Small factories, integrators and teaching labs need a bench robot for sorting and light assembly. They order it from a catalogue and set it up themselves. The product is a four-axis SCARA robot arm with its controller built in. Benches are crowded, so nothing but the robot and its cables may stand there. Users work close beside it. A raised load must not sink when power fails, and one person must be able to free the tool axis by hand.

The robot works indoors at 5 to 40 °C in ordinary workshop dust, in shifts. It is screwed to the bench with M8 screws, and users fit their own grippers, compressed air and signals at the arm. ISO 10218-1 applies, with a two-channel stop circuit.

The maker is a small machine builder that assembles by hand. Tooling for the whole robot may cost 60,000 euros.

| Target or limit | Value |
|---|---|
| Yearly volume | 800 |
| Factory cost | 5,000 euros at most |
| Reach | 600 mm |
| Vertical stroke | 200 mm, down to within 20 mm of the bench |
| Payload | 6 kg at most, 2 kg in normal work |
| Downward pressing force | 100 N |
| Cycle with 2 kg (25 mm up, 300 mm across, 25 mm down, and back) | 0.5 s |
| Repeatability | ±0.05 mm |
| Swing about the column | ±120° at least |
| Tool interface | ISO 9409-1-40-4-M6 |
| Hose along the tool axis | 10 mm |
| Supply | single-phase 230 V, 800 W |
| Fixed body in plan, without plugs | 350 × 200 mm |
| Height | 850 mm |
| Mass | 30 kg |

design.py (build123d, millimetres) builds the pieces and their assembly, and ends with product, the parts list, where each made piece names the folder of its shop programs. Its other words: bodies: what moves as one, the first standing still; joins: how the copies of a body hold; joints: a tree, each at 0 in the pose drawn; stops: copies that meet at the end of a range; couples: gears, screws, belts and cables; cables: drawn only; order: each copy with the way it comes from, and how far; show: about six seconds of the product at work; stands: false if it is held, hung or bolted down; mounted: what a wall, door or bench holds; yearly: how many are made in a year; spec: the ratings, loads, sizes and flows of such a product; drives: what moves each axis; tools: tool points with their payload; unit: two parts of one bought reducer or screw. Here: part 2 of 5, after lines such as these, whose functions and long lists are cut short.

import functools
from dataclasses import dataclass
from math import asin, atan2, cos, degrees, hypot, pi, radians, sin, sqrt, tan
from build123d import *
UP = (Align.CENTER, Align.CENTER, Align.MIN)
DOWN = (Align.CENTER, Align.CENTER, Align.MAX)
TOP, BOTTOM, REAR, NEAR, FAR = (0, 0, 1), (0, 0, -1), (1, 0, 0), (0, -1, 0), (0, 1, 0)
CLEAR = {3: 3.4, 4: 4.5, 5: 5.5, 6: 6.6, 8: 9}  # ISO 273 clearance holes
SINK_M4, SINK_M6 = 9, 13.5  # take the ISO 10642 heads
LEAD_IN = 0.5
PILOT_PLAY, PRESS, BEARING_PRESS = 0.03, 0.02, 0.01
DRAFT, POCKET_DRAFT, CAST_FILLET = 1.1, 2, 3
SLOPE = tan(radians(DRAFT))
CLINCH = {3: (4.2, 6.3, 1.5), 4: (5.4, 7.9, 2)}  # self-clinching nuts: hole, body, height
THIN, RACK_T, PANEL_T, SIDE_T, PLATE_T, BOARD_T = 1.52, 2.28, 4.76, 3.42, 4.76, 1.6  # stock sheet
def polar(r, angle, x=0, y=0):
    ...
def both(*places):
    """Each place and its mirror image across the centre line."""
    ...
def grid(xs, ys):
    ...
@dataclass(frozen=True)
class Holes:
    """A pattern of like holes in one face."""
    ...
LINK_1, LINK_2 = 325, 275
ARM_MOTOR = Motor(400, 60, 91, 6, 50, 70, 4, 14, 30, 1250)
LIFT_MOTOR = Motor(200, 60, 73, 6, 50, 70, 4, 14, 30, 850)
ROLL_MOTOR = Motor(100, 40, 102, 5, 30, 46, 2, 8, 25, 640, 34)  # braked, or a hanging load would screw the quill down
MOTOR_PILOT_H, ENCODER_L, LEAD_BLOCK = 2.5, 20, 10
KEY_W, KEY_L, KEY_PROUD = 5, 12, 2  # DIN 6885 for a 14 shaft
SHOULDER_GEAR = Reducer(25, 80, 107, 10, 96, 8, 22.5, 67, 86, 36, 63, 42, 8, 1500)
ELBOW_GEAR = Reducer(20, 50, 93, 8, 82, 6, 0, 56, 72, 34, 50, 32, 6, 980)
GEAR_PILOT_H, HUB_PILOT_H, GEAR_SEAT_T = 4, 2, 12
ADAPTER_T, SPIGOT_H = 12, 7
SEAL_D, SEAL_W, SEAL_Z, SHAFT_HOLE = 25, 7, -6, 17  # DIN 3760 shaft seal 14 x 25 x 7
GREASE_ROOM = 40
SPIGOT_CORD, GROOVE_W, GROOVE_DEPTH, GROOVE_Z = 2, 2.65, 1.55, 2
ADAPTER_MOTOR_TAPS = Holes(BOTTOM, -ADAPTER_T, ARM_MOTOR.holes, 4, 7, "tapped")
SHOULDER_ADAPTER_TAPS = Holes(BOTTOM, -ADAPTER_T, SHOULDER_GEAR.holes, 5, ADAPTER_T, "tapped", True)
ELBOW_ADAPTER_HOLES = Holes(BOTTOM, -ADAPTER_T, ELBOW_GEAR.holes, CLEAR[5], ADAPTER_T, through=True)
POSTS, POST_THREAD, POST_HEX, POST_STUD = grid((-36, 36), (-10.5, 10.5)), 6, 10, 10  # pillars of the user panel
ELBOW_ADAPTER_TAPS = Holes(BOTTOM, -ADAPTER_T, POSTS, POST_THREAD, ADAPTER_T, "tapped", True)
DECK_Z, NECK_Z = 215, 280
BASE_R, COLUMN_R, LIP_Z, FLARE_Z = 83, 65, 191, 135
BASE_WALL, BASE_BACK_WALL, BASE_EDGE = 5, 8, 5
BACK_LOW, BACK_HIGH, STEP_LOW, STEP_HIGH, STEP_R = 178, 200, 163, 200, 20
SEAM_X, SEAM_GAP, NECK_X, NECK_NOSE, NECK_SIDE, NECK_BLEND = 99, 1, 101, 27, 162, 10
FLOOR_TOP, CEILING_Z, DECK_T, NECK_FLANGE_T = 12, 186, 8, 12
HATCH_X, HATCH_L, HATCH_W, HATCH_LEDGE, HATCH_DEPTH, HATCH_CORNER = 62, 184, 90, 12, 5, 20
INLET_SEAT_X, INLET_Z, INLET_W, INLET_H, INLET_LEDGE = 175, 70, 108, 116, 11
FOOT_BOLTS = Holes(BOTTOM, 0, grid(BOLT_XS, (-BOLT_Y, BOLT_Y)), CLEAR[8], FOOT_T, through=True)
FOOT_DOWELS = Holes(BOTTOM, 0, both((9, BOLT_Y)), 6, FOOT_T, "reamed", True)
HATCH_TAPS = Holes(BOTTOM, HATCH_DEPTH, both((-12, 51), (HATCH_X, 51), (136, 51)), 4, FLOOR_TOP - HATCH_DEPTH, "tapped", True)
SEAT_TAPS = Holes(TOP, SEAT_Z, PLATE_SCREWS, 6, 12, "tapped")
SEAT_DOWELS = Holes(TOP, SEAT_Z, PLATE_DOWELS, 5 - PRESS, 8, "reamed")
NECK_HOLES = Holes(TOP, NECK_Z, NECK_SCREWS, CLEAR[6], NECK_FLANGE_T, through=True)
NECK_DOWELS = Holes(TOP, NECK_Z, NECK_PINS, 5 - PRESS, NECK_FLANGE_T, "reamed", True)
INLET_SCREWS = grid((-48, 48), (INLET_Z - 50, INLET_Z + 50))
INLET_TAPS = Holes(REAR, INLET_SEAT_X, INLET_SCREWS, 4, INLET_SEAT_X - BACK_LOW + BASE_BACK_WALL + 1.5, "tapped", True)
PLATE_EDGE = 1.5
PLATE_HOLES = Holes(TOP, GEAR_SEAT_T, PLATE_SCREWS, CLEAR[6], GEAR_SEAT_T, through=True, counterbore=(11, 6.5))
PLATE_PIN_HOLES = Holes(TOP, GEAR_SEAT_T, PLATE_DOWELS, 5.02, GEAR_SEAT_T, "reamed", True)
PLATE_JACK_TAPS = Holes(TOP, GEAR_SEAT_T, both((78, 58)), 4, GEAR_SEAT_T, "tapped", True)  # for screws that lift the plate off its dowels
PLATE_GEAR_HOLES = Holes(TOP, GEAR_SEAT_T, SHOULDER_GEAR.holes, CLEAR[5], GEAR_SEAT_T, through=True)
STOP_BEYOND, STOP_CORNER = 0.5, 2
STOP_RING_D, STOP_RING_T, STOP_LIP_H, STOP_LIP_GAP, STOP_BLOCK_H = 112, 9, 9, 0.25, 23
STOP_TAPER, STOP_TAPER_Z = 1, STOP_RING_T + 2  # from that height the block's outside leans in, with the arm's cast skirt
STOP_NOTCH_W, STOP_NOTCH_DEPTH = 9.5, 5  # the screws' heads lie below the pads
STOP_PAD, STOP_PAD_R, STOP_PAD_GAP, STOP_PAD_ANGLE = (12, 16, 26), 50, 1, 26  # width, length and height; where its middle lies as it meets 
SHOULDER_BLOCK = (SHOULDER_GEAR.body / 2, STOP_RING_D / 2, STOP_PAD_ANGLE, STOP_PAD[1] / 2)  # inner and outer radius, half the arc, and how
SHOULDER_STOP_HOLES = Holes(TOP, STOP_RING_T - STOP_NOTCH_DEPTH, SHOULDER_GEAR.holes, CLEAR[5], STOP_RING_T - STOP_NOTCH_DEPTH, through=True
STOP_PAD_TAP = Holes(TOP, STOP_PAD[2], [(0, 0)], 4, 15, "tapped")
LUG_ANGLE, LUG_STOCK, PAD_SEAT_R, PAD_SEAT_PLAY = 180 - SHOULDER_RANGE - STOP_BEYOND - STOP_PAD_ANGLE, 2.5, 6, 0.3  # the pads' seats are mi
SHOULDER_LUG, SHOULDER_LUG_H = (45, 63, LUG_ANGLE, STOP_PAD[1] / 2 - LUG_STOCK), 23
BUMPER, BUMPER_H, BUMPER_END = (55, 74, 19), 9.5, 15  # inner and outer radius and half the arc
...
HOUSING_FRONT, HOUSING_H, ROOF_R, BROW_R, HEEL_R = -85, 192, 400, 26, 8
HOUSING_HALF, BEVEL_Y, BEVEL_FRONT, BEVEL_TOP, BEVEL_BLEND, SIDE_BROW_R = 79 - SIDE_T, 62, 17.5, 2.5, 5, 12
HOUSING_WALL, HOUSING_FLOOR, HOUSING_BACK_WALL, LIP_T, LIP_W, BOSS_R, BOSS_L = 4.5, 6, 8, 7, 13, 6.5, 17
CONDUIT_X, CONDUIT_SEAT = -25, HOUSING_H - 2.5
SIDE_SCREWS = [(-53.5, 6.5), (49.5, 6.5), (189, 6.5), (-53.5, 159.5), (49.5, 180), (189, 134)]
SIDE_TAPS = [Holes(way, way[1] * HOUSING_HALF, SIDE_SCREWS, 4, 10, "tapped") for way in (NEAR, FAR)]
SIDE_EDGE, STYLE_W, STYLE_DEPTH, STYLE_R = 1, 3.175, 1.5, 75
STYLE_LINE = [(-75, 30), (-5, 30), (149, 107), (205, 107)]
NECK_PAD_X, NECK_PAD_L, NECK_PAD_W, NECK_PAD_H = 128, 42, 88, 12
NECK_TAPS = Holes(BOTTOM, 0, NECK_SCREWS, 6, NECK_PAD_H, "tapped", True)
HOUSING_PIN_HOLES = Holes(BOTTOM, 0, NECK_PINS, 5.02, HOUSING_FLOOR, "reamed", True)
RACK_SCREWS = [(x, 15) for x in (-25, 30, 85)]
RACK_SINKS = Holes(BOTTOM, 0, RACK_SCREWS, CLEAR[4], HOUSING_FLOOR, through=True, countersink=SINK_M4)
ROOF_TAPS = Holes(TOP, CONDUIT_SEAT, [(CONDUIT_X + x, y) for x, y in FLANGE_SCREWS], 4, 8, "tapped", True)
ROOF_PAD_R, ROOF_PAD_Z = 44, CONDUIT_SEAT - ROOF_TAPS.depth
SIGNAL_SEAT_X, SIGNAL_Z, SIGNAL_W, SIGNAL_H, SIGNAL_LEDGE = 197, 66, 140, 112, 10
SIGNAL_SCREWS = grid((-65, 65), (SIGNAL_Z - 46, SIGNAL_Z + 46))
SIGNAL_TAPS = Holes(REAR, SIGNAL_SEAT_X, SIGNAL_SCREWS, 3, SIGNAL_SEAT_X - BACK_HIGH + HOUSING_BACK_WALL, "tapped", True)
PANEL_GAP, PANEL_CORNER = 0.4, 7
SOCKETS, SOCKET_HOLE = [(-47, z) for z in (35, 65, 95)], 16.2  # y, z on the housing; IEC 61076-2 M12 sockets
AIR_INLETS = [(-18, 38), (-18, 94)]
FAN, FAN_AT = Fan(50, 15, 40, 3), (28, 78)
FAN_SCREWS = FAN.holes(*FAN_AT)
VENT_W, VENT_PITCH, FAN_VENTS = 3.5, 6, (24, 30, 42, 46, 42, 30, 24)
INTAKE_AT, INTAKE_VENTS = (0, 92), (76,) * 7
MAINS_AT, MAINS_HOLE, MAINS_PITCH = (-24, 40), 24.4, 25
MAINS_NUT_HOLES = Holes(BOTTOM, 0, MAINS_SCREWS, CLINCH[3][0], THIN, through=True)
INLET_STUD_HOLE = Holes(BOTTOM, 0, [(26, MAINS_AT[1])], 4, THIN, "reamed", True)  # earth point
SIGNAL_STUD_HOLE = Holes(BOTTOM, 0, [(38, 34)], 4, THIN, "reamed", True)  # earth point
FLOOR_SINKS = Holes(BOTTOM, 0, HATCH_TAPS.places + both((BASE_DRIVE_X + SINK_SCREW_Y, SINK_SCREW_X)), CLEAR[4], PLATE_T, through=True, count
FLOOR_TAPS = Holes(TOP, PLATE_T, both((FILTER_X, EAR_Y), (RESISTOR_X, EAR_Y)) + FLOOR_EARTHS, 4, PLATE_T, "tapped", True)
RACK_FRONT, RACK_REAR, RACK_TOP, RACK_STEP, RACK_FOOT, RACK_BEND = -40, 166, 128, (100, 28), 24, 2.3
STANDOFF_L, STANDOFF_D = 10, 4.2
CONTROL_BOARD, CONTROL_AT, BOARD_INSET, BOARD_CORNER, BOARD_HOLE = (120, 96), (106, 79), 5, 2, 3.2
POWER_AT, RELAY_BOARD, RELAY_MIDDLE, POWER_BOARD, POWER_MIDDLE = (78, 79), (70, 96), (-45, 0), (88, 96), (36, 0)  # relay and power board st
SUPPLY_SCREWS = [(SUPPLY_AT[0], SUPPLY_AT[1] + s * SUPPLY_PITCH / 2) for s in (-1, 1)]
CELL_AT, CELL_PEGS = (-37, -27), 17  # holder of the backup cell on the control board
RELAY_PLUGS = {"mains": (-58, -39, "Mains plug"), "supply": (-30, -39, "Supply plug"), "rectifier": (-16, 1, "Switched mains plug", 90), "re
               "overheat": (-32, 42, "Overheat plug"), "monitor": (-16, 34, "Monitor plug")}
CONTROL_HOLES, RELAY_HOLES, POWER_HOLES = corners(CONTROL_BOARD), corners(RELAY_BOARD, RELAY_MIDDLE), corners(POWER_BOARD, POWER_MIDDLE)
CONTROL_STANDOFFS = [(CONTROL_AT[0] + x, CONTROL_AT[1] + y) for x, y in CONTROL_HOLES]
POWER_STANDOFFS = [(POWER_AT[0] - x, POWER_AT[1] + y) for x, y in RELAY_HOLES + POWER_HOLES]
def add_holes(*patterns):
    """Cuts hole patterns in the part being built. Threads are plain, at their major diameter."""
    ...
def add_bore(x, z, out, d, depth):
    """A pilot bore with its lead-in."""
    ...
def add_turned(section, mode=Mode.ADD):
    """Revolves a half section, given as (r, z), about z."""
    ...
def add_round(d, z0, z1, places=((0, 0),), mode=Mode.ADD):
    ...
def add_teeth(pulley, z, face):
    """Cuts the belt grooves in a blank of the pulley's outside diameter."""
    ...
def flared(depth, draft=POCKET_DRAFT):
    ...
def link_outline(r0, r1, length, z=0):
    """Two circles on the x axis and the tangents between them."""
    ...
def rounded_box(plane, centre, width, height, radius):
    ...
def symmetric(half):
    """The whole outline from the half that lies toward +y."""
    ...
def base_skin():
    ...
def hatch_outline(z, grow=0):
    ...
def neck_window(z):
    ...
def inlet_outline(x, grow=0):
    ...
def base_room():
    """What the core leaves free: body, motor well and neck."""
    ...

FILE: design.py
def make_base():
    with BuildPart() as base:
        add(base_skin())
        add(base_room(), mode=Mode.SUBTRACT)
        extrude(hatch_outline(0), amount=FLOOR_TOP, mode=Mode.SUBTRACT)
        extrude(hatch_outline(0, HATCH_LEDGE), amount=HATCH_DEPTH, mode=Mode.SUBTRACT)
        extrude(neck_window(NECK_Z), amount=-NECK_FLANGE_T, mode=Mode.SUBTRACT)
        extrude(inlet_outline(BACK_LOW + 1, -INLET_LEDGE), amount=-2 * BASE_BACK_WALL, mode=Mode.SUBTRACT)
        extrude(inlet_outline(INLET_SEAT_X), amount=BASE_EDGE, mode=Mode.SUBTRACT)
        add_holes(FOOT_BOLTS, FOOT_DOWELS, HATCH_TAPS, SEAT_TAPS, SEAT_DOWELS, NECK_HOLES, NECK_DOWELS, INLET_TAPS)
    return base.part


def top_plate_outline():
    with BuildSketch() as outline:
        Circle(BASE_R)
        Rectangle(SEAM_X - SEAM_GAP, 2 * BASE_R, align=(Align.MIN, Align.CENTER))
    return outline.sketch


def make_top_plate():
    with BuildPart() as plate:
        extrude(top_plate_outline(), amount=GEAR_SEAT_T)
        chamfer(plate.edges().group_by(Axis.Z)[-1], PLATE_EDGE)
        add_bore(0, GEAR_SEAT_T, TOP, SHOULDER_GEAR.pilot, GEAR_SEAT_T)
        add_bore(0, 0, BOTTOM, SHOULDER_GEAR.pilot, GEAR_SEAT_T)
        add_holes(PLATE_HOLES, PLATE_PIN_HOLES, PLATE_GEAR_HOLES, PLATE_JACK_TAPS)
    return plate.part


def adapter_section(gear):
    """Half section: flange, spigot with its O-ring groove, grease room, seal seat and the motor's pilot recess."""
    r, spigot, pilot, c = gear.flange / 2, (gear.pilot - PILOT_PLAY) / 2, ARM_MOTOR.pilot / 2, LEAD_IN
    seal_top, recess = SEAL_Z + SEAL_W, MOTOR_PILOT_H + 1 - ADAPTER_T
    return [(pilot + c, -ADAPTER_T), (r - c, -ADAPTER_T), (r, c - ADAPTER_T), (r, -c), (r - c, 0), (spigot, 0), (spigot, GROOVE_Z),
            (spigot - GROOVE_DEPTH, GROOVE_Z), (spigot - GROOVE_DEPTH, GROOVE_Z + GROOVE_W), (spigot, GROOVE_Z + GROOVE_W), (spigot, SPIGOT_H - c), (spigot - c, SPIGOT_H),
            (GREASE_ROOM / 2, SPIGOT_H), (GREASE_ROOM / 2, seal_top), (SEAL_D / 2 + c, seal_top), (SEAL_D / 2, seal_top - c), (SEAL_D / 2, SEAL_Z),
            (SHAFT_HOLE / 2, SEAL_Z), (SHAFT_HOLE / 2, recess), (pilot, recess), (pilot, c - ADAPTER_T)]


def make_shoulder_adapter():
    with BuildPart() as adapter:
        add_turned(adapter_section(SHOULDER_GEAR))
        add_holes(ADAPTER_MOTOR_TAPS, SHOULDER_ADAPTER_TAPS)
    return adapter.part


def make_elbow_adapter():
    with BuildPart() as adapter:
        add_turned(adapter_section(ELBOW_GEAR))
        add_holes(ADAPTER_MOTOR_TAPS, ELBOW_ADAPTER_HOLES, ELBOW_ADAPTER_TAPS)
    return adapter.part


def stop_sector(inner, outer, half, back=0):
    """Part of a ring, whose ends are set back from two radii."""
    inside, outside = (half - degrees(asin(back / r)) for r in (inner, outer))
    with BuildSketch() as sector:
        with BuildLine():
            ThreePointArc(polar(outer, -outside), (outer, 0), polar(outer, outside))
            Line(polar(outer, outside), polar(inner, inside))
            ThreePointArc(polar(inner, inside), (inner, 0), polar(inner, -inside))
            Line(polar(inner, -inside), polar(outer, -outside))
        make_face()
    return sector.sketch


def stop_outline(stop, inset=0):
    inner, outer, half, back = (*stop, 0)[:4]
    with BuildSketch() as outline:
        add(stop_sector(inner + inset, outer - inset, half, back + inset))
        fillet(outline.vertices(), STOP_CORNER - inset)
    return outline.sketch


def stop_ring_section(top):
    """A lip that reaches down round the reducer's flange stiffens the ring."""
    bore, r, lip, c = SHOULDER_GEAR.body / 2, STOP_RING_D / 2, SHOULDER_GEAR.flange / 2 + STOP_LIP_GAP, LEAD_IN
    return [(lip, -STOP_LIP_H), (r, -STOP_LIP_H), (r, top), (bore, top), (bore, c), (bore + c, 0), (lip, 0)]


def stop_notches():
    with BuildSketch(Plane.XY.offset(STOP_RING_T)) as notches:
        with PolarLocations((SHOULDER_GEAR.bolt_circle - STOP_NOTCH_W) / 2, SHOULDER_GEAR.bolts, SHOULDER_GEAR.first_bolt):
            SlotCenterToCenter(STOP_NOTCH_W, STOP_NOTCH_W)
    return notches.sketch


def make_shoulder_stop():
    with BuildPart() as stop:
        add_turned(stop_ring_section(STOP_RING_T))
        extrude(stop_notches(), amount=-STOP_NOTCH_DEPTH, mode=Mode.SUBTRACT)
        with BuildSketch(Plane.XY.offset(STOP_RING_T)):
            add(stop_sector(*SHOULDER_BLOCK))
        extrude(amount=STOP_BLOCK_H)
        r, top = STOP_RING_D / 2, STOP_RING_T + STOP_BLOCK_H
        add_turned([(r, STOP_TAPER_Z), (r + STOP_TAPER, top), (r - STOP_TAPER, top)], Mode.SUBTRACT)
        add_holes(SHOULDER_STOP_HOLES)
    return stop.part


def stop_pad_outline():
    with BuildSketch() as outline:
        Rectangle(*STOP_PAD[:2])
    return outline.sketch


def make_stop_pad():
    with BuildPart() as pad:
        extrude(stop_pad_outline(), amount=STOP_PAD[2])
        add_holes(STOP_PAD_TAP)
    return pad.part


def stop_foot(play=0):
    with BuildSketch() as foot:
        with Locations((STOP_FOOT_X, 0)):
            SlotOverall(STOP_FOOT_L - play, STOP_FOOT_W - play, rotation=90)
    return foot.sketch


def stop_post(further=0):
    """Its flanks lie parallel to the bumper's ends, and may run on further toward the elbow."""
    half, reach = radians(BUMPER[2]), (STOP_FOOT_W - STOP_FOOT_PLAY) / 2
    near, far = [(x, x * tan(half) - BUMPER_END / cos(half)) for x in (STOP_FOOT_X - reach - further, STOP_FOOT_X + reach)]
    with BuildSketch() as post:
        Polygon(*symmetric([(near[0], 0), near, far, (far[0], 0)]), align=None)
        fillet(post.vertices().group_by(Axis.X)[-1], STOP_CORNER)
    return post.sketch


def make_elbow_stop():
    with BuildPart() as stop:
        extrude(stop_foot(STOP_FOOT_PLAY), amount=-STOP_FOOT_T)
        chamfer(stop.edges().group_by(Axis.Z)[0], LEAD_IN)
        extrude(stop_post(), amount=BUMPER_H)
        add_holes(ELBOW_STOP_TAPS)
    return stop.part


def bumper_flat():
    """It embraces the post like a dovetail."""
    with BuildSketch() as flat:
        add(stop_outline(BUMPER))
        add(stop_post(STOP_CORNER), mode=Mode.SUBTRACT)
    return flat.sketch


def make_elbow_bumper():
    with BuildPart() as bumper:
        extrude(bumper_flat(), amount=BUMPER_H)
    return bumper.part


def make_floor_plate():
    with BuildPart() as plate:
        extrude(hatch_outline(0, HATCH_LEDGE - PANEL_GAP), amount=PLATE_T)
        add_holes(FLOOR_SINKS, FLOOR_TAPS)
    return plate.part


def add_vents(centre, lengths):
    """Level slots, one above the other, in the sketch being built."""
    for k, length in enumerate(lengths):
        with Locations((centre[0], centre[1] + (k - (len(lengths) - 1) / 2) * VENT_PITCH)):
            SlotOverall(length, VENT_W, mode=Mode.SUBTRACT)


def add_circles(d, places):
    with Locations(*places):
        Circle(d / 2, mode=Mode.SUBTRACT)


def inlet_panel_flat():
    with BuildSketch() as flat:
        with Locations((0, INLET_Z)):
            RectangleRounded(INLET_W - 2 * PANEL_GAP, INLET_H - 2 * PANEL_GAP, PANEL_CORNER - PANEL_GAP)
        add_circles(CLEAR[4], INLET_SCREWS)
        add_circles(MAINS_HOLE, [MAINS_AT])
        add_vents(INTAKE_AT, INTAKE_VENTS)
    return flat.sketch


def make_inlet_panel():
    with BuildPart() as panel:
        extrude(inlet_panel_flat(), amount=THIN)
        add_holes(MAINS_NUT_HOLES, INLET_STUD_HOLE)
    return panel.part


# ---------------------------------------------------------------- inner arm
def arm_outline(z, inset=0):
    """A beam between two round heads."""
    with BuildSketch(Plane.XY.offset(z)) as outline:
        Circle(SHOULDER_R - inset)
        Rectangle(LINK_1, 2 * (BEAM_HALF - inset), align=(Align.MIN, Align.CENTER))
        with Locations(Location((LINK_1, 0), 180)):
            Circle(ELBOW_R - inset)
        fillet(outline.vertices().filter_by_position(Axis.X, 1, LINK_1 - 1), WAIST_R + inset)
    return outline.sketch


def arm_body(inset=0):
    with BuildPart() as body:
        extrude(-arm_outline(ARM_H, inset).face(), amount=ARM_H, taper=DRAFT)
        fillet(body.edges().group_by(Axis.Z)[0], ARM_LOW_EDGE)
    return body.part


@functools.cache
def arm_skin():
    """Widest at its top, where the mould parts; below the slanted crease the sides step in."""
    with BuildPart() as skin:
        add(arm_body())
        fillet(skin.edges().group_by(Axis.Z)[-1], ARM_EDGE)
        with BuildPart(mode=Mode.SUBTRACT):
            with BuildSketch(Plane.XZ) as step:
                Polygon((CREASE_FROM, 0), (2 * LINK_1, 0), (2 * LINK_1, CREASE_Z), (CREASE_TO, CREASE_Z), align=None)
                fillet(step.vertices().sort_by_distance((CREASE_TO, CREASE_Z))[0], CREASE_KNEE_R)
            extrude(amount=2 * ELBOW_R, both=True)
            add(arm_body(CREASE), mode=Mode.SUBTRACT)
    return skin.part


def lid_outline(z, inset=0):
    with BuildSketch(Plane.XY.offset(z)) as outline:
        Rectangle(LINK_1, 2 * (LID_HALF - inset), align=(Align.MIN, Align.CENTER))
        with Locations(Location((LINK_1, 0), 180)):
            Circle(LID_R - inset)
        with Locations(Location((0, 0), 180)):
            Circle(LID_CLEAR_R + inset, mode=Mode.SUBTRACT)
        fillet(outline.vertices().filter_by_position(Axis.X, 1, LINK_1 - 1), POCKET_CORNER + 0.5 - inset)
    return outline.sketch


ARM_WELLS = {"skirt": (0, 0, BOTTOM, SKIRT_R, SKIRT_H), "shoulder screws": (0, ARM_H, TOP, TOP_WELL_R, ARM_H - SHOULDER_FACE - WEB_T),
             "elbow gear": (LINK_1, ARM_H, TOP, ELBOW_ROOM_R, ARM_H - ELBOW_FACE - HUB_PILOT_H), "elbow screws": (LINK_1, 0, BOTTOM, LOW_WELL_R, ELBOW_FACE - WEB_T)}


def arm_well(x, z, out, r, depth):
    with BuildPart() as well:
        with Locations(Plane((x, 0, z), z_dir=out)):
            Cone(r - flared(depth), r, depth, align=DOWN)
        fillet(well.edges().filter_by(GeomType.CIRCLE).sort_by(SortBy.RADIUS)[0], CAST_FILLET - 1)
    return well.part


def shoulder_lug():
    """Hangs from the skirt's roof, with draft and a fillet; lofted between two outlines."""
    with BuildPart() as lug:
        extrude(Pos(0, 0, SKIRT_H) * stop_outline(SHOULDER_LUG, -CAST_FILLET), amount=HUB_PILOT_H, dir=TOP)
        loft([Pos(0, 0, SKIRT_H) * stop_outline(SHOULDER_LUG), Pos(0, 0, SKIRT_H - SHOULDER_LUG_H) * stop_outline(SHOULDER_LUG, flared(SHOULDER_LUG_H))], ruled=True)
        fillet(lug.faces().filter_by(Plane.XY).sort_by(Axis.Z)[1].inner_wires()[0].edges(), CAST_FILLET - 1)
    return lug.part


def hanging_boss(outline, roof, height):
    """Hangs from a cast roof at that level, with draft and a fillet."""
    with BuildPart() as boss:
        with BuildSketch(Plane.XY.offset(roof)):
            add(outline)
            offset(amount=CAST_FILLET)
        extrude(amount=HUB_PILOT_H, dir=TOP)
        with BuildSketch(Plane.XY.offset(roof), mode=Mode.PRIVATE) as root:
            add(outline)
        extrude(-root.sketch.face(), amount=height, taper=POCKET_DRAFT)
        fillet(boss.faces().filter_by(Plane.XY).sort_by(Axis.Z)[1].inner_wires()[0].edges(), CAST_FILLET - 1)
    return boss.part


@functools.cache
def arm_casting():
    """The arm with its cast hollows: three pockets, the skirt over the shoulder gear with its hub pad and stop lug, the wells at both joints and the seat of the elbow stop."""
    with BuildPart() as arm:
        add(arm_skin())
        with BuildSketch(mode=Mode.PRIVATE) as pockets:
            Rectangle(LINK_1, 2 * POCKET_HALF, align=(Align.MIN, Align.CENTER))
            with Locations(Location((0, 0), 180)):
                Circle(POCKET_FROM, mode=Mode.SUBTRACT)
            with Locations((LINK_1, 0)):
                Circle(LOW_WELL_R + ARM_RIB, mode=Mode.SUBTRACT)
            with Locations(*[(x, 0) for x in ARM_RIBS]):
                Rectangle(ARM_RIB, 2 * BEAM_HALF, mode=Mode.SUBTRACT)
            fillet(pockets.vertices(), POCKET_CORNER)
        with BuildPart(mode=Mode.SUBTRACT) as hollows:
            extrude(pockets.sketch, amount=ARM_H - ARM_WALL, taper=POCKET_DRAFT)
            fillet(hollows.edges().group_by(Axis.Z)[-1], CAST_FILLET)
        for well in ARM_WELLS.values():
            add(arm_well(*well), mode=Mode.SUBTRACT)
        with BuildSketch(mode=Mode.PRIVATE) as hub_pad:
            Circle(HUB_PAD_R)
        add(hanging_boss(hub_pad.sketch, SKIRT_H, SKIRT_H - SHOULDER_FACE + HUB_PILOT_H))
        add(shoulder_lug())
        # The lug meets the skirt in three edges: one beneath it and one at each end
        fillet([arm.edges().sort_by_distance((*polar(SKIRT_R, turn), SKIRT_H - SHOULDER_LUG_H / 2))[0] for turn in (0, LUG_ANGLE, -LUG_ANGLE)], CAST_FILLET - 1)
        add(hanging_boss(rounded_box(Plane.XY, (LINK_1 - STOP_FOOT_X, 0), *STOP_SEAT, POCKET_CORNER), ARM_H - ARM_WALL, STOP_SEAT_T - ARM_WALL))
    return arm.part


def pad_seats():
    """Where the mill runs along each face of the shoulder's lug, and on into the roof."""
    with BuildSketch() as seats:
        for side in (1, -1):
            with Locations(Rot(0, 0, side * LUG_ANGLE)), Locations((STOP_PAD_R, side * PAD_SEAT_PLAY / 2)):
                RectangleRounded(STOP_PAD[0] + 2 * PAD_SEAT_R, STOP_PAD[1] + PAD_SEAT_PLAY, PAD_SEAT_R)
    return seats.sketch


def stop_pocket():
    with BuildSketch(Plane((LINK_1, 0, ARM_H), x_dir=(-1, 0, 0))) as pocket:
        add(stop_foot())
    return pocket.sketch


def make_inner_arm():
    with BuildPart() as arm:
        add(arm_casting())
        add_bore(0, SHOULDER_FACE - HUB_PILOT_H, BOTTOM, SHOULDER_GEAR.hub, HUB_PILOT_H)
        add_bore(LINK_1, ELBOW_FACE + HUB_PILOT_H, TOP, ELBOW_GEAR.hub, HUB_PILOT_H)
        add_round(2 * CAP_R, ARM_H - CAP_DEPTH, ARM_H, mode=Mode.SUBTRACT)
        extrude(lid_outline(0), amount=LID_DEPTH, mode=Mode.SUBTRACT)
        extrude(pad_seats(), amount=STOP_PAD_Z + STOP_PAD[2], mode=Mode.SUBTRACT)
        extrude(stop_pocket(), amount=-STOP_FOOT_T, mode=Mode.SUBTRACT)
        add_holes(SHOULDER_HUB_HOLES, ELBOW_HUB_HOLES, CAP_TAPS, PAD_SCREW_HOLES, LID_TAPS, ELBOW_STOP_HOLES)
    return arm.part


def shoulder_cap_flat():
    with BuildSketch() as flat:
        Circle(CAP_R - LID_GAP)
        add_circles(CLEAR[3], CAP_TAPS.places)
    return flat.sketch


def make_shoulder_cap():
    with BuildPart() as cap:
        extrude(shoulder_cap_flat(), amount=THIN)
    return cap.part


def arm_lid_flat():
    with BuildSketch() as flat:
        add(lid_outline(0, LID_GAP))
        add_circles(CLEAR[3], LID_TAPS.places)
    return flat.sketch


def make_arm_lid():
    with BuildPart() as lid:
        extrude(arm_lid_flat(), amount=THIN)
    return lid.part


# ---------------------------------------------------------------- outer arm
@functools.cache
def chassis_skin():
    with BuildPart() as skin:
        extrude(-link_outline(CHASSIS_R, NOSE_R, NOSE_X, CHASSIS_H).face(), amount=CHASSIS_H, taper=DRAFT)
        fillet(skin.edges().group_by(Axis.Z)[0], CHASSIS_EDGE)
    return skin.part


def wall_posts(places, r, top):
    """Posts that stand on the floor and run out into the nearest wall."""
    with BuildPart() as posts:
        for x, y in places:
            outward = degrees(atan2(y, x - min(x, NOSE_X)))
            with BuildSketch(Location((*polar(10, outward, x, y), 0), (0, 0, outward))):
                SlotCenterToCenter(20, 2 * (r + flared(top, DRAFT)))
            extrude(amount=top, taper=DRAFT)
    return posts.part


@functools.cache
def chassis_casting():
    with BuildPart() as chassis:
        add(chassis_skin())
        with BuildPart(mode=Mode.SUBTRACT) as room:
            extrude(-link_outline(CHASSIS_R - CHASSIS_WALL, NOSE_R - CHASSIS_WALL, NOSE_X, CHASSIS_H).face(), amount=CHASSIS_H - CHASSIS_FLOOR, taper=DRAFT)
            fillet(room.edges().group_by(Axis.Z)[0], CAST_FILLET)
            for holes in (ROLL_PLATE_TAPS, CARRIER_TAPS):
                add(wall_posts(holes.places, POST_R + 0.5, holes.level - PAD_H), mode=Mode.SUBTRACT)
                with Locations(*holes.seats()):
                    Cone(POST_R, POST_R - 0.5, PAD_H, align=DOWN, mode=Mode.SUBTRACT)
            add(wall_posts(LIFT_PLATE_TAPS.places + BRIDGE_SCREWS, POST_R - 0.5, CHASSIS_H), mode=Mode.SUBTRACT)
            add(wall_posts(COVER_SCREWS + BRIDGE_PINS, POST_R - 2, CHASSIS_H), mode=Mode.SUBTRACT)
            Cone(ELBOW_PAD_R + 1, ELBOW_PAD_R - 1, GEAR_SEAT_T, align=UP, mode=Mode.SUBTRACT)
            fillet(room.edges().group_by(Axis.Z)[0].sort_by_distance((0, 0, CHASSIS_FLOOR))[0], CAST_FILLET - 1)
        add(hanging_boss(rounded_box(Plane.XY, (LUG_BOSS_X, 0), *LUG_BOSS, 8), -CHASSIS_FLOOR, GEAR_SEAT_T - CHASSIS_FLOOR).mirror(Plane.XY))
    return chassis.part


def chassis_land(z):
    return link_outline(CHASSIS_R - LAND_IN, NOSE_R - LAND_IN, NOSE_X, z)


def make_chassis():
    with BuildPart() as chassis:
        add(chassis_casting())
        extrude(stop_outline(ELBOW_LUG), amount=-ELBOW_LUG_H)
        with BuildSketch(Plane.XY.offset(CHASSIS_H)):
            Rectangle(3 * NOSE_X, 3 * CHASSIS_R)
            add(chassis_land(0), mode=Mode.SUBTRACT)
        extrude(amount=-LAND_H, mode=Mode.SUBTRACT)
        add_bore(0, 0, BOTTOM, ELBOW_GEAR.pilot, GEAR_SEAT_T)
        add_bore(0, GEAR_SEAT_T, TOP, ELBOW_GEAR.pilot, GEAR_SEAT_T)
        add_bore(LINK_2, 0, BOTTOM, SPLINE_RING, CHASSIS_FLOOR)
        add_round(SERVICE_HOLE, 0, CHASSIS_FLOOR, [(IDLER_X, 0)], Mode.SUBTRACT)
        add_round(IDLER_ROOM, CHASSIS_FLOOR, CARRIER_POST_H, [(IDLER_X, 0)], Mode.SUBTRACT)
        add_holes(ROLL_PLATE_TAPS, CARRIER_TAPS, LIFT_PLATE_TAPS, BRIDGE_TAPS, BRIDGE_DOWELS, COVER_TAPS)
        add_holes(ELBOW_GEAR_HOLES, SPLINE_TAPS, NUT_COVER_TAPS, ACCESSORY_TAPS, ARM_FAN_TAPS, ARM_FAN_INTAKE)
    return chassis.part

def bridge_outline():
    (rear_x, rear_y), _, (front_x, front_y), _ = BRIDGE_HOLES.places
    pin_x, pin_y = BRIDGE_PIN_HOLES.places[0]
    ear = BRIDGE_EAR
    with BuildSketch() as outline:
        Polygon(*symmetric([(-BRIDGE_R - 3, 0), (rear_x - ear, rear_y + ear), (pin_x + ear, pin_y + ear - 1), (front_x + ear, front_y + ear - 0.5), (front_x + ear, 0)]), align=None)
        fillet(outline.vertices(), ear)
    return outline.sketch


def make_bridge():
    with BuildPart() as bridge:
        extrude(bridge_outline(), amount=BRIDGE_T)
        add_bore(0, BRIDGE_T, TOP, SCREW_RING, BRIDGE_T)
        add_holes(BRIDGE_HOLES, BRIDGE_PIN_HOLES, BRIDGE_NUT_TAPS)
    return bridge.part


def add_slots(places, thread, slack=SLOT_TRAVEL / 2):
    """Slots along the arm, which let a belt be tensioned, and slackened by so much."""
    with Locations(*[(x + (SLOT_TRAVEL / 2 - slack) / 2, y) for x, y in places]):
        SlotCenterToCenter(SLOT_TRAVEL / 2 + slack, CLEAR[thread], mode=Mode.SUBTRACT)


def carrier_outline():
    with BuildSketch() as outline:
        RectangleRounded(CARRIER_W, CARRIER_L, PLATE_CORNER + 2)
        Circle(CARRIER_BOSS / 2)
        fillet(outline.vertices().filter_by_position(Axis.Y, 1, CARRIER_BOSS / 2) + outline.vertices().filter_by_position(Axis.Y, -CARRIER_BOSS / 2, -1), 8)
        add_slots([(0, y) for _, y in CARRIER_TAPS.places], 5)
    return outline.sketch


def make_carrier():
    with BuildPart() as carrier:
        extrude(carrier_outline(), amount=CARRIER_T)
        add_round(CARRIER_BOSS, CARRIER_T, CARRIER_H)
        add_round(BEARING_SHOULDER, 0, CARRIER_H, mode=Mode.SUBTRACT)
        add_bore(0, 0, BOTTOM, BEARING_D - BEARING_PRESS, BEARING_W)
        add_bore(0, CARRIER_H, TOP, BEARING_D - BEARING_PRESS, BEARING_W)
    return carrier.part


def countershaft_section():
    """From the pulley seat over the pinion and its rim to the bearing journal."""
    seat, step, c = (BEARING_BORE - 0.01) / 2, CARRIER_POST_H - SECOND_Z, LEAD_IN
    tip, under, root = SHAFT_SHORT - IDLER_SEAT, SECOND_FACE + PINION_RELIEF, SECOND_SMALL.r - SECOND_SMALL.groove[1] - LEAD_IN
    rim = under + RIM_T
    return [(0, tip), (seat - c, tip), (seat, tip + c), (seat, 0), (SECOND_SMALL.r, 0), (SECOND_SMALL.r, SECOND_FACE), (root, SECOND_FACE), (root, under), (PINION_RIM / 2, under), (PINION_RIM / 2, rim),
            (BEARING_STEP / 2, rim), (BEARING_STEP / 2, step), (BEARING_BORE / 2, step), (BEARING_BORE / 2, SHAFT_TOP - c), (BEARING_BORE / 2 - c, SHAFT_TOP), (0, SHAFT_TOP)]


SHAFT_TAPS = [Holes(out, level, [(0, 0)], d, SHAFT_END_THREAD * d, "tapped") for out, level, d in ((TOP, SHAFT_TOP, 4), (BOTTOM, SHAFT_SHORT - IDLER_SEAT, 5))]
SHAFT_FLAT = BEARING_BORE / 2 - 0.5


def make_countershaft():
    with BuildPart() as shaft:
        add_turned(countershaft_section())
        add_teeth(SECOND_SMALL, 0, SECOND_FACE)
        with Locations(*[Rot(0, 0, turn) for turn in IDLER_SET_TURNS]), Locations((SHAFT_FLAT, 0, 0)):
            Box(BEARING_BORE, BEARING_BORE, IDLER_SEAT, align=(Align.MIN, Align.CENTER, Align.MAX), mode=Mode.SUBTRACT)
        add_holes(*SHAFT_TAPS)
    return shaft.part


def spline_pulley_section():
    """A cup that reaches down over the end of the spline nut."""
    top, pilot_z, c = SPLINE_WEB_Z + SPLINE_WEB_T, SPLINE_WEB_Z - SPLINE_PILOT_H, LEAD_IN
    return [(SPLINE_HOLLOW / 2, -SPLINE_RIM_T), (SPLINE_RIM / 2, -SPLINE_RIM_T), (SPLINE_RIM / 2, -c), (SPLINE_RIM / 2 - c, 0),
            (SECOND_LARGE.r, 0), (SECOND_LARGE.r, SECOND_FACE), (SPLINE_HUB / 2, SECOND_FACE), (SPLINE_HUB / 2, top - c), (SPLINE_HUB / 2 - c, top),
            (PULLEY_BORE / 2, top), (PULLEY_BORE / 2, SPLINE_WEB_Z), (NUT_D / 2, SPLINE_WEB_Z), (NUT_D / 2, pilot_z + c), (NUT_D / 2 + c, pilot_z), (SPLINE_HOLLOW / 2, pilot_z)]


def make_spline_pulley():
    with BuildPart() as pulley:
        add_turned(spline_pulley_section())
        add_teeth(SECOND_LARGE, 0, SECOND_FACE)
        add_holes(SPLINE_PULLEY_HOLES)
    return pulley.part


def screw_pulley_section():
    rim, spigot, c = LIFT_FACE + RIM_T, (SCREW_PULLEY_SPIGOT - PILOT_PLAY) / 2, LEAD_IN
    top = rim + SCREW_PULLEY_SPIGOT_H
    return [(PULLEY_BORE / 2, 0), (LIFT_LARGE.r, 0), (LIFT_LARGE.r, LIFT_FACE), (SCREW_PULLEY_RIM / 2, LIFT_FACE), (SCREW_PULLEY_RIM / 2, rim),
            (spigot, rim), (spigot, top - c), (spigot - c, top), (PULLEY_BORE / 2, top)]


def make_screw_pulley():
    with BuildPart() as pulley:
        add_turned(screw_pulley_section())
        add_teeth(LIFT_LARGE, 0, LIFT_FACE)
        add_holes(SCREW_PULLEY_HOLES)
    return pulley.part


def belt_flange_flat():
    with BuildSketch() as flat:
        Circle(BELT_FLANGE_D / 2)
        add_circles(PULLEY_BORE, [(0, 0)])
    return flat.sketch


def make_belt_flange():
    with BuildPart() as flange:
        extrude(belt_flange_flat(), amount=BELT_FLANGE_T)
        add_holes(BELT_FLANGE_HOLES)
    return flange.part


def lift_pulley_section():
    bore, c = LIFT_MOTOR.shaft / 2, LEAD_IN
    return [(bore, -LIFT_HUB_L), (LIFT_HUB / 2 - c, -LIFT_HUB_L), (LIFT_HUB / 2, c - LIFT_HUB_L), (LIFT_HUB / 2, -RIM_T), (LIFT_RIM / 2, -RIM_T), (LIFT_RIM / 2, 0),
            (LIFT_SMALL.r, 0), (LIFT_SMALL.r, LIFT_FACE), (bore + c, LIFT_FACE), (bore, LIFT_FACE - c)]


KEYWAY_TO = LIFT_MOTOR.shaft / 2 + KEY_PROUD + 0.3  # DIN 6885


def make_lift_pulley():
    """Its hub ends in a square that drives the brake disc."""
    with BuildPart() as pulley:
        add_turned(lift_pulley_section())
        add_teeth(LIFT_SMALL, 0, LIFT_FACE)
        with BuildSketch(Plane.XY.offset(-LIFT_HUB_L)):
            Circle(LIFT_HUB)
            Rectangle(BRAKE_SQUARE, BRAKE_SQUARE, rotation=45, mode=Mode.SUBTRACT)
        extrude(amount=BRAKE_SQUARE_L, mode=Mode.SUBTRACT)
        Box(KEYWAY_TO, KEY_W, 2 * LIFT_HUB_L, align=(Align.MAX, Align.CENTER, Align.CENTER), mode=Mode.SUBTRACT)
        add_holes(LIFT_SET_SCREW)
    return pulley.part


def roll_plate_flat():
    with BuildSketch() as flat:
        Polygon(*symmetric(ROLL_PLATE), align=None)
        fillet(flat.vertices(), PLATE_CORNER)
        add_circles(ROLL_MOTOR.pilot + PILOT_GAP, [(ROLL_X, 0)])
        add_slots(ROLL_PLATE_TAPS.places, 4)
    return flat.sketch


def make_roll_plate():
    with BuildPart() as plate:
        extrude(roll_plate_flat(), amount=PLATE_T)
        add_holes(ROLL_MOTOR_TAPS, ROLL_PLATE_SINKS)
    return plate.part


def lift_plate_flat():
    with BuildSketch() as flat:
        Polygon(*symmetric(LIFT_PLATE), align=None)
        fillet(flat.vertices(), PLATE_CORNER)
        add_circles(LIFT_MOTOR.pilot + PILOT_GAP, [(LIFT_X, 0)])
        add_circles(CLEAR[4], LIFT_MOTOR_BOLTS)
        add_circles(GROMMET_HOLE, [GROMMET_AT])
        add_slots(LIFT_PLATE_TAPS.places, 4, LIFT_SLACK)
    return flat.sketch


def make_lift_plate():
    with BuildPart() as plate:
        extrude(lift_plate_flat(), amount=PLATE_T)
        add_holes(LIFT_PLATE_SINKS, LIFT_EARTH_TAPS)
    return plate.part


def heat_sink_section():
    """Extruded: a finned base between two rails, which carry the board."""
    inside = SINK_W / 2 - SINK_RAIL
    with BuildSketch() as section:
        Rectangle(SINK_W, SINK_BASE, align=(Align.CENTER, Align.MIN))
        with Locations((-SINK_SCREW_X, -SINK_STAND), (SINK_SCREW_X, -SINK_STAND)):
            Rectangle(SINK_RAIL, SINK_STAND + FIN_H, align=(Align.CENTER, Align.MIN))
        with GridLocations((2 * inside + FIN_T) / (FINS + 1), 0, FINS, 1):
            Rectangle(FIN_T, FIN_H, align=(Align.CENTER, Align.MIN))
        with Locations((IPM_AT[0], 0)):
            Rectangle(*SINK_STEP, align=(Align.CENTER, Align.MAX))
        fillet(section.vertices(), SINK_CORNER)
    return section.sketch


def drive_sink(drive):
    with BuildPart() as sink:
        extrude(heat_sink_section(), amount=drive.sink_h)
        add_holes(SINK_FOOT_TAPS, drive.taps)
    return sink.part


def make_main_heat_sink():
    return drive_sink(MAIN_DRIVE)


def make_heat_sink():
    return drive_sink(QUILL_DRIVE)


def bare_board(size, centre, *holes):
    """holes: each size with its places."""
    with BuildPart() as board:
        with BuildSketch():
            with Locations(centre):
                RectangleRounded(*size, BOARD_CORNER)
            for d, places in holes:
                add_circles(d, places)
        extrude(amount=BOARD_T)
    return board.part


def bare_drive_board(drive):
    pegs = [(x + across, drive.top - inward) for x, kind in drive.plugs.values() for across, inward in PLUG_PEGS.get(kind, ())]
    columns = [x + MINI_FIT.pitch * (k - (ways - 2) / 4) for x, kind in drive.plugs.values() for series, ways in [PLUG_KINDS[kind]] if series is MINI_FIT for k in range(ways // 2)]
    return bare_board(drive.size, drive.centre, (BOARD_HOLE, drive.taps.places), (PLUG_PEG, pegs), (MINI_FIT_PIN, grid(columns, [drive.top - row for row in MINI_FIT_ROWS])))


def make_main_drive_board():
    return bare_drive_board(MAIN_DRIVE)


def make_drive_board():
    return bare_drive_board(QUILL_DRIVE)


def make_arm_board():
    return bare_board(ARM_BOARD, ARM_BOARD_MIDDLE, (ARM_BOARD_HOLE, POSTS))


def make_control_board():
    return bare_board(CONTROL_BOARD, (0, 0), (BOARD_HOLE, CONTROL_HOLES + [(CELL_AT[0] + side * CELL_PEGS / 2, CELL_AT[1]) for side in (-1, 1)]))


def make_relay_board():
    pins = [polar(VH.pitch * (k - (ways - 1) / 2), sum(turn), x, y) for x, y, kind, *turn in RELAY_PLUGS.values() for series, ways in [PLUG_KINDS[kind]] if series is VH for k in range(ways)]
    return bare_board(RELAY_BOARD, RELAY_MIDDLE, (BOARD_HOLE, RELAY_HOLES), (VH_PIN, pins))


def make_power_board():
    return bare_board(POWER_BOARD, POWER_MIDDLE, (BOARD_HOLE, POWER_HOLES))


def roof_outline(wall):
    """The cover seen from the side."""
    with BuildSketch(Plane.XZ) as side:
        Polygon((ROOF[0][0], -2 * BAND_DROP), (ROOF[-1][0], -2 * BAND_DROP), *ROOF[::-1], align=None)
        fillet(side.vertices().sort_by_distance(ROOF[1])[0], ROOF_KNEE_R)
        if wall:
            offset(amount=-wall)
    return side.sketch


def panel_outline(z, grow=0):
    """The user panel, or with grow its window and its platform in the cover."""
    step, throat, tip = (PANEL_STEP[0], PANEL_R), (PANEL_STEP[1], PANEL_NOSE_HALF), (PANEL_TIP, PANEL_NOSE_HALF)
    with BuildSketch(Plane.XY.offset(z)) as outline:
        with BuildLine():
            Polyline(*symmetric([(PANEL_TIP, 0), tip, throat, step, (PANEL_REAR_X, PANEL_R), (PANEL_REAR_X, 0)]), close=True)
        make_face()
        for corner, r in ((step, PANEL_STEP_R), (throat, PANEL_THROAT_R), (tip, PANEL_TIP_R)):
            fillet([outline.vertices().sort_by_distance(place)[0] for place in both(corner)], r)
        with Locations((PANEL_REAR_X, 0)):
            Circle(PANEL_R)
        if grow:
            offset(amount=grow)
    return outline.sketch


@functools.cache
def cover_body(wall=0):
    """The cover above the rim; with wall, the room inside it."""
    inset = COVER_IN + wall
    with BuildPart() as body:
        extrude(link_outline(CHASSIS_R - inset, NOSE_R - inset, NOSE_X), amount=PLATFORM_H + 10, taper=DRAFT)
        extrude(roof_outline(wall), amount=2 * CHASSIS_R, both=True, mode=Mode.INTERSECT)
        fillet([e for e in body.edges() if e.bounding_box().min.Z > 5], COVER_EDGE - wall)
        with Locations(*[(x, y, 0) for x, y in both(*[(x, half_width(x) + FLUTE_OUT) for x in FLUTE_XS])]):
            Cone(FLUTE_R + wall, FLUTE_R + wall + flared(PLATFORM_H, DRAFT), PLATFORM_H, align=UP, mode=Mode.SUBTRACT)
        flutes = body.faces().filter_by(GeomType.CONE).filter_by(lambda face: face.bounding_box().size.X < 3 * FLUTE_R)
        fillet([e for e in flutes.edges() if e.bounding_box().max.Z > 5], FLUTE_BLEND - wall)
        if not wall:
            rise = PLATFORM_H - ROOF[1][1]
            with BuildPart() as platform:
                extrude(panel_outline(ROOF[1][1], WINDOW_GAP + PLATFORM_RIM + flared(rise, PLATFORM_DRAFT)), amount=rise, taper=PLATFORM_DRAFT)
                fillet(platform.edges().group_by(Axis.Z)[-1], PLATFORM_EDGE)
            fillet(body.edges(Select.NEW), PLATFORM_BLEND)
        with BuildPart() as turret:
            with Locations((LINK_2, 0, 0)):
                Cone(TURRET_R - wall + flared(TURRET_H, TURRET_DRAFT), TURRET_R - wall, TURRET_H - wall, align=UP)
            if not wall:
                fillet(turret.edges().sort_by(Axis.Z)[-1], 2)
            with Locations((LINK_2, 0, TURRET_H - wall)):
                Cone(CROWN_R - wall + 0.4, CROWN_R - wall, CROWN_H - TURRET_H + 2 * wall, align=UP)
            if not wall:
                fillet(turret.edges().sort_by(Axis.Z)[-1], 1)
        if not wall:  # inside, the edge stays square and keeps a finger from passing the upper buffer
            fillet(body.edges(Select.NEW).filter_by(lambda edge: edge.bounding_box().min.Z > 5), TURRET_BLEND)
    return body.part


def blisters():
    """A long swelling on each side of the nose, which dies out toward the tip."""
    y = half_width(NOSE_X) - COVER_IN - BLISTER_Z * SLOPE + BLISTER_OUT - BLISTER_R
    with BuildPart() as swelling:
        with BuildSketch(Plane.YZ.offset(NOSE_X - BLISTER_FADE), mode=Mode.PRIVATE) as section:
            with Locations(Location((y, BLISTER_Z), 180)):
                Circle(BLISTER_R)
        revolve(section.sketch, axis=Axis((NOSE_X - BLISTER_FADE, 0, 0), BOTTOM), revolution_arc=80)
        extrude(section.sketch, amount=BLISTER_FROM - NOSE_X + BLISTER_FADE)
        with Locations((BLISTER_FROM, y, BLISTER_Z)):
            Sphere(BLISTER_R, rotation=(0, -90, -90), arc_size1=0, align=None)
        mirror(about=Plane.XZ)
    return swelling.part


@functools.cache
def cover_skin():
    grow = BAND_OUT + BAND_DROP * SLOPE / 2
    with BuildPart() as skin:
        extrude(link_outline(CHASSIS_R + grow, NOSE_R + grow, NOSE_X, -BAND_DROP), amount=BAND_DROP + COVER_WALL, taper=DRAFT)
        fillet(skin.edges().group_by(Axis.Z)[-1], 1.5)
        add(cover_body())
        add(blisters())
    return skin.part


@functools.cache
def cover_room():
    """All that the core forms: the inside, the rebate for the rim, the panel's window and the screw holes."""
    grow = BAND_GAP - LAND_IN + BAND_DROP * SLOPE
    with BuildPart() as room:
        extrude(link_outline(CHASSIS_R + grow, NOSE_R + grow, NOSE_X, -BAND_DROP), amount=BAND_DROP, taper=DRAFT)
        add(cover_body(COVER_WALL))
        extrude(panel_outline(PLATFORM_H - WINDOW_DEPTH, WINDOW_GAP + flared(WINDOW_DEPTH, DRAFT)), amount=WINDOW_DEPTH + COVER_WALL, taper=DRAFT)
        add_round(COVER_HOLE, 0, COVER_WALL, COVER_SCREWS)
    return room.part


def make_cover():
    with BuildPart() as cover:
        add(cover_skin())
        add(cover_room(), mode=Mode.SUBTRACT)
    return cover.part


def nut_cover_body(wall=0):
    """A funnel round the quill with a flat tail over the service hole; with wall, the room inside it."""
    with BuildPart() as body:
        with BuildSketch(Plane.XZ) as half:
            Polygon(*[(r, z + 2 * wall * (k == 0) - 2 * wall * (k == len(NUT_COVER) - 1)) for k, (r, z) in reversed(list(enumerate(NUT_COVER)))],
                    (-10, 2 * wall), (-10, NUT_COVER[-1][1] - 2 * wall), align=None)
            fillet([half.vertices().sort_by_distance(p)[0] for p in NUT_COVER[2:4]], NUT_COVER_BLEND)
            fillet(half.vertices().sort_by_distance(NUT_COVER[1])[0], NUT_COVER_WALL + 1)
            if wall:
                offset(amount=-wall)
            split(bisect_by=Plane.YZ)
        revolve(axis=Axis.Z)
        with BuildPart() as tail:
            extrude(-link_outline(TAIL_R - wall, TAIL_END_R - wall, TAIL_L).face().rotate(Axis.Z, 180), amount=TAIL_H - wall, taper=TAIL_DRAFT)
            fillet(tail.edges().group_by(Axis.Z)[0], TAIL_EDGE - wall)
        split(bisect_by=Plane.XY, keep=Keep.BOTTOM)
    return body.part


def add_wells(grow, top, mode):
    """The wells that the nut cover's screws sit in."""
    depth = TAIL_H + 6
    with Locations(*[(x, y, top) for x, y in NUT_COVER_SCREWS]):
        Cone(WELL_D / 2 + grow + flared(depth, DRAFT), WELL_D / 2 + grow, depth, align=DOWN, mode=mode)


@functools.cache
def nut_cover_skin():
    with BuildPart() as skin:
        add(nut_cover_body())
        add_wells(0, -WELL_FLOOR, Mode.SUBTRACT)
    return skin.part


@functools.cache
def nut_cover_room():
    with BuildPart() as room:
        add(nut_cover_body(NUT_COVER_WALL))
        add_wells(WELL_WALL, 0, Mode.SUBTRACT)
        add_round(CLEAR[3], -WELL_FLOOR, 0, NUT_COVER_SCREWS)
    return room.part


def make_nut_cover():
    with BuildPart() as cover:
        add(nut_cover_skin())
        add(nut_cover_room(), mode=Mode.SUBTRACT)
    return cover.part


def user_panel_flat():
    with BuildSketch() as flat:
        add(panel_outline(0))
        add_circles(FLANGE_HUB + PANEL_GAP, [(0, 0)])
        add_circles(LAMP_HOLE, [(LAMP_X, 0), (BUTTON_X, 0)])
        add_circles(AIR_HOLE, AIR_PORTS)
        with Locations((DSUB_X, 0)):
            RectangleRounded(*DSUB_CUTOUT, 2, mode=Mode.SUBTRACT)
    return flat.sketch


def make_user_panel():
    with BuildPart() as panel:
        extrude(user_panel_flat(), amount=PANEL_T)
        add_holes(PANEL_POST_HOLES, PANEL_NUT_HOLES, PANEL_STUD_HOLE, PANEL_DSUB_TAPS)
    return panel.part


def conduit_flange_section(t):
    """A flange thinner than the fitting's thread is long has a hub beneath."""
    r, bore = FLANGE_D / 2, FITTING_THREAD / 2
    under = [(bore, t - FLANGE_T), (FLANGE_HUB / 2, t - FLANGE_T), (FLANGE_HUB / 2, 0)] if t < FLANGE_T else [(bore, 0)]
    return [*under, (r, 0), (r, t - FLANGE_EDGE), (r - FLANGE_EDGE, t), (bore, t)]


def make_housing_flange():
    with BuildPart() as flange:
        add_turned(conduit_flange_section(FLANGE_T))
        add_holes(FLANGE_HOLES)
    return flange.part


def make_arm_flange():
    with BuildPart() as flange:
        add_turned(conduit_flange_section(THIN_FLANGE_T))
        add_holes(THIN_FLANGE_HOLES)
    return flange.part


def add_clamp(z, r, bottom, top):
    """A slit toward +x and an M4 screw across it, whose head lies toward -y."""
    with Locations((0, 0, bottom)):
        Box(r, SLIT, top - bottom, align=(Align.MIN, Align.CENTER, Align.MIN), mode=Mode.SUBTRACT)
    add_holes(Holes(NEAR, -r, [(CLAMP_X, z)], CLEAR[4], r, counterbore=(7.5, r - CLAMP_SEAT)), Holes(NEAR, 0, [(CLAMP_X, z)], 4, r, "tapped", True))


def collar_section():
    r, bore, c = COLLAR_D / 2, QUILL_D / 2, LEAD_IN
    return [(bore + c, 0), (r - c, 0), (r, c), (r, COLLAR_T - c), (r - c, COLLAR_T), (bore + c, COLLAR_T), (bore, COLLAR_T - c), (bore, c)]


def make_stop_collar():
    with BuildPart() as collar:
        add_turned(collar_section())
        add_clamp(COLLAR_T / 2, COLLAR_D / 2, 0, COLLAR_T)
    return collar.part


def tool_flange_section():
    r, hub, bore, shoulder, c = TOOL_D / 2, TOOL_HUB / 2, QUILL_D / 2, QUILL_Z - TOOL_Z, LEAD_IN
    return [(TOOL_RECESS / 2 + c, 0), (r - c, 0), (r, c), (r, TOOL_T - c), (r - c, TOOL_T), (TOOL_NECK / 2, TOOL_T), (TOOL_NECK / 2, TOOL_T + TOOL_NECK_H), (hub, TOOL_T + TOOL_NECK_H),
            (hub, TOOL_H - c), (hub - c, TOOL_H), (bore + c, TOOL_H), (bore, TOOL_H - c), (bore, shoulder), (QUILL_BORE / 2, shoulder),
            (QUILL_BORE / 2, TOOL_RECESS_DEPTH), (TOOL_RECESS / 2, TOOL_RECESS_DEPTH), (TOOL_RECESS / 2, c)]


def make_tool_flange():
    with BuildPart() as flange:
        add_turned(tool_flange_section())
        with Locations((0, 0, TOOL_SLIT_Z)):
            Box(TOOL_D, TOOL_D, SLIT, align=(Align.MIN, Align.CENTER, Align.MIN), mode=Mode.SUBTRACT)
        add_clamp(TOOL_SCREW_Z, TOOL_HUB / 2, TOOL_SLIT_Z, TOOL_H)
        add_holes(TOOL_TAPS, TOOL_PIN_HOLE, TOOL_SET_SCREW)
    return flange.part


# ---------------------------------------------------------------- controller housing
def housing_profile(y, front, top, rear, bottom=0, brow=BROW_R):
    """The housing seen from the side, each edge set in by so much."""
    x0, x1, radius = HOUSING_FRONT + front, BACK_HIGH - rear, ROOF_R - top
    with BuildSketch(Plane.XZ.offset(-y)) as side:
        with BuildLine():
            heel = (x1, HOUSING_H - ROOF_R + sqrt(radius**2 - x1**2))
            Polyline((0, HOUSING_H - top), (x0, HOUSING_H - top), (x0, bottom), (x1, bottom), heel)
            TangentArc((0, HOUSING_H - top), heel, tangent=(1, 0))
        make_face()
        fillet(side.vertices().sort_by_distance(heel)[0], HEEL_R)
        fillet(side.vertices().sort_by_distance((x0, HOUSING_H))[0], brow)
    return side.sketch


def housing_side(y):
    return housing_profile(y, BEVEL_FRONT, BEVEL_TOP, HOUSING_HALF * SLOPE, brow=SIDE_BROW_R)


def bevel_profile(y, share):
    """The outline at y, that share of the way from the drafted middle to the side."""
    lean = y * SLOPE
    return housing_profile(y, lean + share * (BEVEL_FRONT - lean), lean + share * (BEVEL_TOP - lean), lean, brow=BROW_R + share * (SIDE_BROW_R - BROW_R))


@functools.cache
def housing_skin():
    """Drafted from the middle, and blended into a bevel toward each side."""
    share = BEVEL_BLEND / (HOUSING_HALF - BEVEL_Y)
    blend = [bevel_profile(BEVEL_Y - BEVEL_BLEND, 0), bevel_profile(BEVEL_Y, share / 4), bevel_profile(BEVEL_Y + BEVEL_BLEND, share)]
    with BuildPart() as skin:
        loft([bevel_profile(0, 0), blend[0]], ruled=True)
        loft(blend)
        loft([blend[-1], housing_side(HOUSING_HALF)], ruled=True)
        mirror(about=Plane.XZ)
    return skin.part


def housing_opening(y):
    return housing_profile(y, BEVEL_FRONT + LIP_W + 8, BEVEL_TOP + LIP_W, LIP_W + 4, LIP_W, SIDE_BROW_R)


@functools.cache
def housing_room():
    """What the core leaves free, less the screw bosses and the pads under the conduit and over the neck."""
    wall, lean, lip = HOUSING_WALL, (BEVEL_Y - 2) * SLOPE, HOUSING_HALF - LIP_T
    with BuildPart() as room:
        loft([housing_profile(0, wall, wall, HOUSING_BACK_WALL, HOUSING_FLOOR, BROW_R - wall),
              housing_profile(BEVEL_Y - 2, wall + lean, wall + lean, HOUSING_BACK_WALL, HOUSING_FLOOR, BROW_R - wall),
              housing_profile(lip, BEVEL_FRONT, BEVEL_TOP + wall, HOUSING_BACK_WALL, HOUSING_FLOOR, SIDE_BROW_R)], ruled=True)
        floor = room.edges().group_by(Axis.Z)[0].filter_by_position(Axis.Y, 1, lip - 1)
        fillet([*floor, *room.edges().group_by(Axis.Y)[-1]], CAST_FILLET - 1)
        with BuildSketch(Plane.XZ.offset(-HOUSING_HALF)):
            with Locations(*SIDE_SCREWS):
                Circle(BOSS_R - 0.3)
        extrude(amount=BOSS_L, mode=Mode.SUBTRACT)
        mirror(about=Plane.XZ)
        add_round(2 * ROOF_PAD_R, ROOF_PAD_Z, HOUSING_H, [(CONDUIT_X, 0)], Mode.SUBTRACT)
        extrude(rounded_box(Plane.XY, (NECK_PAD_X, 0), NECK_PAD_L, NECK_PAD_W, 8), amount=NECK_PAD_H, mode=Mode.SUBTRACT)
    return room.part


def signal_outline(x, grow=0):
    return rounded_box(Plane.YZ.offset(x), (0, SIGNAL_Z), SIGNAL_W + 2 * grow, SIGNAL_H + 2 * grow, PANEL_CORNER)

def make_housing():
    with BuildPart() as housing:
        add(housing_skin())
        add(housing_room(), mode=Mode.SUBTRACT)
        extrude(housing_opening(0), amount=BASE_R, both=True, mode=Mode.SUBTRACT)
        extrude(neck_window(0), amount=NECK_PAD_H, mode=Mode.SUBTRACT)
        extrude(signal_outline(BACK_HIGH, -SIGNAL_LEDGE), amount=-HOUSING_BACK_WALL, mode=Mode.SUBTRACT)
        extrude(signal_outline(SIGNAL_SEAT_X), amount=HOUSING_BACK_WALL, mode=Mode.SUBTRACT)
        add_round(FLANGE_D + 1, CONDUIT_SEAT, HOUSING_H, [(CONDUIT_X, 0)], Mode.SUBTRACT)
        add_round(CONDUIT_HOLE, ROOF_PAD_Z, HOUSING_H, [(CONDUIT_X, 0)], Mode.SUBTRACT)
        add_holes(*SIDE_TAPS, NECK_TAPS, HOUSING_PIN_HOLES, RACK_SINKS, ROOF_TAPS, SIGNAL_TAPS)
    return housing.part


def side_panel_flat():
    return Plane.XZ.to_local_coords(housing_side(0))


def style_line():
    with BuildLine() as line:
        FilletPolyline(*STYLE_LINE, radius=STYLE_R)
    return line.wire()


SIDE_SINKS = Holes(TOP, SIDE_T, SIDE_SCREWS, CLEAR[4], SIDE_T, through=True, countersink=SINK_M4)


def make_near_panel():
    with BuildPart() as panel:
        extrude(side_panel_flat(), amount=SIDE_T, dir=TOP)
        chamfer(panel.edges().group_by(Axis.Z)[-1], SIDE_EDGE)
        with BuildSketch(Plane.XY.offset(SIDE_T)):
            SlotArc(style_line(), STYLE_W)
        extrude(amount=STYLE_DEPTH, dir=BOTTOM, mode=Mode.SUBTRACT)
        add_holes(SIDE_SINKS)
    return panel.part


def make_far_panel():
    with BuildPart() as panel:
        add(make_near_panel())
        mirror(about=Plane.YZ, mode=Mode.REPLACE)
    return panel.part


def signal_panel_flat():
    with BuildSketch() as flat:
        with Locations((0, SIGNAL_Z)):
            RectangleRounded(SIGNAL_W - 2 * PANEL_GAP, SIGNAL_H - 2 * PANEL_GAP, PANEL_CORNER - PANEL_GAP)
        add_circles(CLEAR[3], SIGNAL_SCREWS + FAN_SCREWS)
        add_circles(SOCKET_HOLE, SOCKETS)
        add_circles(AIR_HOLE, AIR_INLETS)
        add_vents(FAN_AT, FAN_VENTS)
    return flat.sketch


def make_signal_panel():
    with BuildPart() as panel:
        extrude(signal_panel_flat(), amount=THIN)
        add_holes(SIGNAL_STUD_HOLE)
    return panel.part


RACK_STANDOFF_HOLES = Holes(FAR, RACK_T, CONTROL_STANDOFFS + POWER_STANDOFFS, STANDOFF_D, RACK_T, through=True)
RACK_NUT_HOLES = Holes(TOP, HOUSING_FLOOR + RACK_T, RACK_SCREWS, CLINCH[4][0], RACK_T, through=True)


def rack_wall(bottom):
    """The upright part, from that height up; it is cut away over the neck's window."""
    with BuildSketch() as wall:
        Polygon((RACK_FRONT, bottom), (RACK_STEP[0], bottom), RACK_STEP, (RACK_REAR, RACK_STEP[1]), (RACK_REAR, RACK_TOP), (RACK_FRONT, RACK_TOP), align=None)
        fillet(wall.vertices().filter_by_position(Axis.Y, RACK_STEP[1], RACK_TOP), PLATE_CORNER)
        add_circles(CLEAR[3], SUPPLY_SCREWS)
    return wall.sketch
